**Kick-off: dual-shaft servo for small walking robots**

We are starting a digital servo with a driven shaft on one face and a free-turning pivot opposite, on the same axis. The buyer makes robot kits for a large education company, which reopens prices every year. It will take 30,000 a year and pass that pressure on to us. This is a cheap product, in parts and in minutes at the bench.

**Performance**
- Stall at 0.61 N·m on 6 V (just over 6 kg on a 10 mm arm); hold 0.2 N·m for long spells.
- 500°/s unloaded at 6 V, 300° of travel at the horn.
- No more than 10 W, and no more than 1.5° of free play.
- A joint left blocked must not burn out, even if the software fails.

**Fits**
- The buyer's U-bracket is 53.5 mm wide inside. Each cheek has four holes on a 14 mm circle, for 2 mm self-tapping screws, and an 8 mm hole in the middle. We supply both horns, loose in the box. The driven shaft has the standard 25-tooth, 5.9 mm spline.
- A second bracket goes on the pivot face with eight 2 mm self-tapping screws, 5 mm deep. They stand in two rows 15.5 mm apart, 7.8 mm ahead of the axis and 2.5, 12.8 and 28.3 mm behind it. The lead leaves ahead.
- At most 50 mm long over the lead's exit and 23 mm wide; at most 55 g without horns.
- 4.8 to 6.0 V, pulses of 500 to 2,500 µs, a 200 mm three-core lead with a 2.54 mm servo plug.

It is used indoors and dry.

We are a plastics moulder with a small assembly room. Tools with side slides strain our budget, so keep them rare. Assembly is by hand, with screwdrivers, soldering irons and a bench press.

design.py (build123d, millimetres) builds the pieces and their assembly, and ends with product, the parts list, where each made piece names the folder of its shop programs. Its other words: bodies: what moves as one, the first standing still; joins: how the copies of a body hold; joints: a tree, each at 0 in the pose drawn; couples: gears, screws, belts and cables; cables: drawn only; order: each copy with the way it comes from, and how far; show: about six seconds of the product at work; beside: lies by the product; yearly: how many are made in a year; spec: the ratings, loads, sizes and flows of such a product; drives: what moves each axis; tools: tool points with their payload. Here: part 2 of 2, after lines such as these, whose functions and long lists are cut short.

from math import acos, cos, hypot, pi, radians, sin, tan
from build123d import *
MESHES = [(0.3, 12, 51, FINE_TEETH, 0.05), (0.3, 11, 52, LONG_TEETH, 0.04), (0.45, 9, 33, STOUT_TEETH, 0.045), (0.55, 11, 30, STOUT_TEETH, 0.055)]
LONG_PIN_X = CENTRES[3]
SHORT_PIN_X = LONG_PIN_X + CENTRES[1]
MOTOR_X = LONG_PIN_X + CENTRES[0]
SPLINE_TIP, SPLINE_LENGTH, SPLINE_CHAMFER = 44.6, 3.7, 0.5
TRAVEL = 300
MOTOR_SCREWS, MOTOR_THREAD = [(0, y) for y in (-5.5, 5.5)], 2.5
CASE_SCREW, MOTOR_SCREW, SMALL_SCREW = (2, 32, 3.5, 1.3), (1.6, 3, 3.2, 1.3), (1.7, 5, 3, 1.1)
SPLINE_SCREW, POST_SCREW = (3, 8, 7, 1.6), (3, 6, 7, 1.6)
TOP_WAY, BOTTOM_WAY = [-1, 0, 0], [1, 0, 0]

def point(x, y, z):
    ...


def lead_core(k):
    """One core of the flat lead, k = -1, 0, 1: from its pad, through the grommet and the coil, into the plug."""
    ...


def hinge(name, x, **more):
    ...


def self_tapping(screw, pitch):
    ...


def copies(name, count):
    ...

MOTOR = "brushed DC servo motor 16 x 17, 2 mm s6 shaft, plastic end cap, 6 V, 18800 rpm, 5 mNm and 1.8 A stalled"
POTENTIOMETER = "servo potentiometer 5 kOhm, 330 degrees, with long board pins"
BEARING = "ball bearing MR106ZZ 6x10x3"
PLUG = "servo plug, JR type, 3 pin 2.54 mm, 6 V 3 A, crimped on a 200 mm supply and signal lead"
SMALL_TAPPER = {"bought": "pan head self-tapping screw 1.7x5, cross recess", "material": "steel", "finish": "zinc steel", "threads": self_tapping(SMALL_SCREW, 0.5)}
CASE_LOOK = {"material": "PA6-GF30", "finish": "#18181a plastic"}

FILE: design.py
product = {
    "name": "Dual-shaft digital robot servo, 6 kg.cm, 300 degrees",
    "yearly": 30000,
    "pieces": {
        "Top cover": {"folder": "top_cover", **CASE_LOOK},
        "Middle case": {"folder": "middle_case", **CASE_LOOK},
        "Bottom cover": {"folder": "bottom_cover", **CASE_LOOK},
        "Pinion": {"folder": "pinion", "material": "brass C360", "finish": "brass"},
        "First gear": {"folder": "first_gear", "material": "acetal (POM)", "finish": "#f6f6f2 plastic"},
        "Second gear": {"folder": "second_gear", "material": "PA6-GF30", "finish": "#ece8dc plastic"},
        "Third gear": {"folder": "third_gear", "material": "PA6-GF30", "finish": "#ece8dc plastic"},
        "Output gear": {"folder": "output_gear", "material": "PA6-GF30", "finish": "#f6f6f2 plastic"},
        "Sensor strap": {"folder": "sensor_strap", "material": "galvanised steel DX51D", "finish": "zinc steel"},
        "Board": {"folder": "board", "material": "FR4"},
        "Grommet": {"folder": "grommet", "material": "TPE", "finish": "black rubber"},
        "Label": {"folder": "label", "material": "PET", "finish": "#1d1211 plastic"},
        "Small label": {"folder": "small_label", "material": "PET", "finish": "#1d1211 plastic"},
        "Drive horn": {"folder": "drive_horn", "material": "PA6-GF30", "finish": "black plastic"},
        "Idler horn": {"folder": "idler_horn", "material": "acetal (POM)", "finish": "black plastic"},
        "Motor": {"bought": MOTOR, "material": "steel", "finish": "zinc steel", "grams": 14.5,
                  "threads": [{"male": False, "d": MOTOR_SCREW[0], "pitch": 0.35, "from": [x, y, 0], "to": [x, y, -MOTOR_THREAD]} for x, y in MOTOR_SCREWS]},
        "Motor shaft": {"bought": MOTOR, "material": "steel", "finish": "steel", "grams": 0.6},
        "Potentiometer": {"bought": POTENTIOMETER, "finish": "#1f4f8f plastic", "grams": 1.4},
        "Potentiometer shaft": {"bought": POTENTIOMETER, "material": "brass", "finish": "brass", "grams": 0.9},
        "Bearing inner ring": {"bought": BEARING, "material": "bearing steel 100Cr6", "finish": "steel", "grams": 0.25},
        "Bearing outer ring": {"bought": BEARING, "material": "bearing steel 100Cr6", "finish": "steel", "grams": 0.5},
        "Long pin": {"bought": "hardened dowel pin DIN 6325 1.5x20", "material": "bearing steel 100Cr6", "finish": "steel"},
        "Short pin": {"bought": "hardened dowel pin DIN 6325 1.5x12", "material": "bearing steel 100Cr6", "finish": "steel"},
        "Case screw": {"bought": "pan head self-tapping screw 2x32, cross recess", "material": "steel", "finish": "blackened steel", "threads": self_tapping(CASE_SCREW, 0.6)},
        "Motor screw": {"bought": "ISO7045 M1.6x3"},  # bought with a locking patch on its thread
        "Sensor screw": SMALL_TAPPER,
        "Board screw": SMALL_TAPPER,
        "Spline screw": {"bought": "washer head self-tapping screw 3x8, cross recess", "material": "steel", "finish": "blackened steel", "threads": self_tapping(SPLINE_SCREW, 1)},
        "Post screw": {"bought": "washer head self-tapping screw 3x6, cross recess", "material": "steel", "finish": "blackened steel", "threads": self_tapping(POST_SCREW, 1)},
        "Plug": {"bought": PLUG, "material": "PA6", "finish": "black plastic"},
        "Plug contact": {"bought": PLUG, "material": "brass C260", "finish": "brass"},
    },
    "bodies": {
        "case": ["Middle case-1"],
        "output": ["Output gear-1", "Bearing outer ring-1", "Bearing inner ring-2", "Potentiometer shaft-1"],
        "third gear": ["Third gear-1"],
        "second gear": ["Second gear-1"],
        "first gear": ["First gear-1"],
        "rotor": ["Motor shaft-1", "Pinion-1"],
    },
    # Each bearing is pressed by its outer ring before it goes in; its inner ring slides on, so no press passes through the balls
    "joins": [
        ["Pinion-1", "Motor shaft-1", "press"],
        ["Long pin-1", "Middle case-1", "press"],
        ["Short pin-1", "Middle case-1", "press"],
        ["Bearing outer ring-1", "Output gear-1", "press"],
        ["Bearing outer ring-2", "Top cover-1", "press"],
        ["Potentiometer shaft-1", "Output gear-1", "press"],  # light: the D drives it, and its own bush holds it endwise
        ["Board-1", "Motor-1", "solder"],
        ["Board-1", "Potentiometer-1", "solder"],
        ["Label-1", "Middle case-1", "glue"],  # both labels are self-adhesive
        ["Small label-1", "Middle case-1", "glue"],
    ],
    "joints": [
        hinge("output", 0, range=[-TRAVEL / 2, TRAVEL / 2]),
        hinge("third gear", LONG_PIN_X),
        hinge("second gear", SHORT_PIN_X),
        hinge("first gear", LONG_PIN_X),
        hinge("rotor", MOTOR_X),
    ],
    "couples": [
        {"follows": "third gear", "drive": "output", "ratio": -MESHES[3][2] / MESHES[3][1], "between": ["Third gear-1", "Output gear-1"]},
        {"follows": "second gear", "drive": "third gear", "ratio": -MESHES[2][2] / MESHES[2][1], "between": ["Second gear-1", "Third gear-1"]},
        {"follows": "first gear", "drive": "second gear", "ratio": -MESHES[1][2] / MESHES[1][1], "between": ["First gear-1", "Second gear-1"]},
        {"follows": "rotor", "drive": "first gear", "ratio": -MESHES[0][2] / MESHES[0][1], "between": ["Pinion-1", "First gear-1"]},
    ],
    # After 0.35 Ohm of lead, fuse and bridge, and 72% in the gears, the motor gives 0.52 Nm and 60 degrees in 0.14 s at 4.8 V,
    # and 0.65 Nm and 0.11 s at 6 V; a third of the stall torque is sustained
    "drives": [{"joint": "output", "by": ["Motor-1", "Motor shaft-1"], "rated": 0.2, "peak": 0.61, "speed": 500}],
    "tools": [{"on": "Output gear-1", "at": point(10, 0, SPLINE_TIP), "payload_kg": 6}],
    # Rails:  VBAT 4.8 to 6 V, 1.7 A at most, from the host through the lead's middle core to J1.2; ground on J1.1
    #         +3V3, 5 mA, from regulator U2, for the controller U1 and the potentiometer
    # Motor:  its tags are soldered into the board (M1); H-bridge Q3 to Q6 (4 A), each gate on a pin of its own, so U1 sets a dead time
    # Sensor: potentiometer RV1, its pins soldered into the board; the wiper on U1's converter
    # Pulse:  500 to 2500 us on the lead's third core, J1.3, to U1. No brake and no stop button: cutting VBAT stops it
    # Stall:  9 W, bearable for seconds only. U1 backs off when the wiper stands still. The resettable fuse F1 in the bridge's
    #         supply holds the 0.5 A of the sustained torque and opens on a short, but not surely on a stall at 4.8 V
    "cables": [lead_core(k) for k in (-1, 0, 1)],
    "order": [
        {"put": ["Middle case-1"]},
        {"group": "motor", "steps": [{"put": ["Motor-1", "Motor shaft-1"]}, {"put": ["Pinion-1"], "from": TOP_WAY, "travel": 6}]},
        {"put": ["@motor"], "from": BOTTOM_WAY, "travel": 20},
        {"put": copies("Motor screw", 2), "from": TOP_WAY, "travel": 14},
        {"put": ["Potentiometer-1", "Potentiometer shaft-1"], "from": BOTTOM_WAY, "travel": 32},
        {"put": ["Sensor strap-1"], "from": BOTTOM_WAY, "travel": 18},
        {"put": copies("Sensor screw", 2), "from": BOTTOM_WAY, "travel": 22},
        {"put": ["Grommet-1"], "from": BOTTOM_WAY, "travel": 12},
        {"put": ["Board-1"], "from": BOTTOM_WAY, "travel": 10},
        {"put": copies("Board screw", 2), "from": BOTTOM_WAY, "travel": 8},
        {"put": ["Long pin-1", "Short pin-1"], "from": TOP_WAY, "travel": 18},
        {"put": ["First gear-1"], "from": TOP_WAY, "travel": 18},
        {"put": ["Second gear-1"], "from": TOP_WAY, "travel": 16},
        {"group": "output", "steps": [{"put": ["Output gear-1"]}, {"put": ["Bearing inner ring-1", "Bearing outer ring-1"], "from": BOTTOM_WAY, "travel": 6}]},
        {"put": ["@output"], "from": TOP_WAY, "travel": 16},
        {"put": ["Third gear-1"], "from": TOP_WAY, "travel": 20},
        {"group": "lid", "steps": [{"put": ["Top cover-1"]}, {"put": ["Bearing inner ring-2", "Bearing outer ring-2"], "from": BOTTOM_WAY, "travel": 14}]},
        {"put": ["@lid"], "from": TOP_WAY, "travel": 20},
        {"put": ["Bottom cover-1"], "from": BOTTOM_WAY, "travel": 14},
        {"put": copies("Case screw", 4), "from": TOP_WAY, "travel": 42},
        {"put": ["Label-1"], "from": [0, 0, 1], "travel": 5},
        {"put": ["Small label-1"], "from": [0, 0, -1], "travel": 5},
        {"put": ["Plug-1", *copies("Plug contact", 3)], "from": [0, 0, 1], "travel": 25},
        {"put": ["Drive horn-1", "Idler horn-1", "Spline screw-1", "Post screw-1"], "from": [0, 0, 1], "travel": 25},
    ],
    "beside": ["Drive horn-1", "Idler horn-1", "Spline screw-1", "Post screw-1"],
    "show": [
        {"move": {"output": TRAVEL / 2}, "seconds": 1.2},
        {"move": {"output": -TRAVEL / 2}, "seconds": 2.2},
        {"move": {"output": -60}, "seconds": 0.8},
        {"move": {"output": 60}, "seconds": 1},
        {"move": {"output": 0}, "seconds": 0.8},
    ],
    "spec": {"grams": 47, "volts": 6, "watts": 10, "loads": [{"joint": "output", "newton_metres": 0.61}]},
}
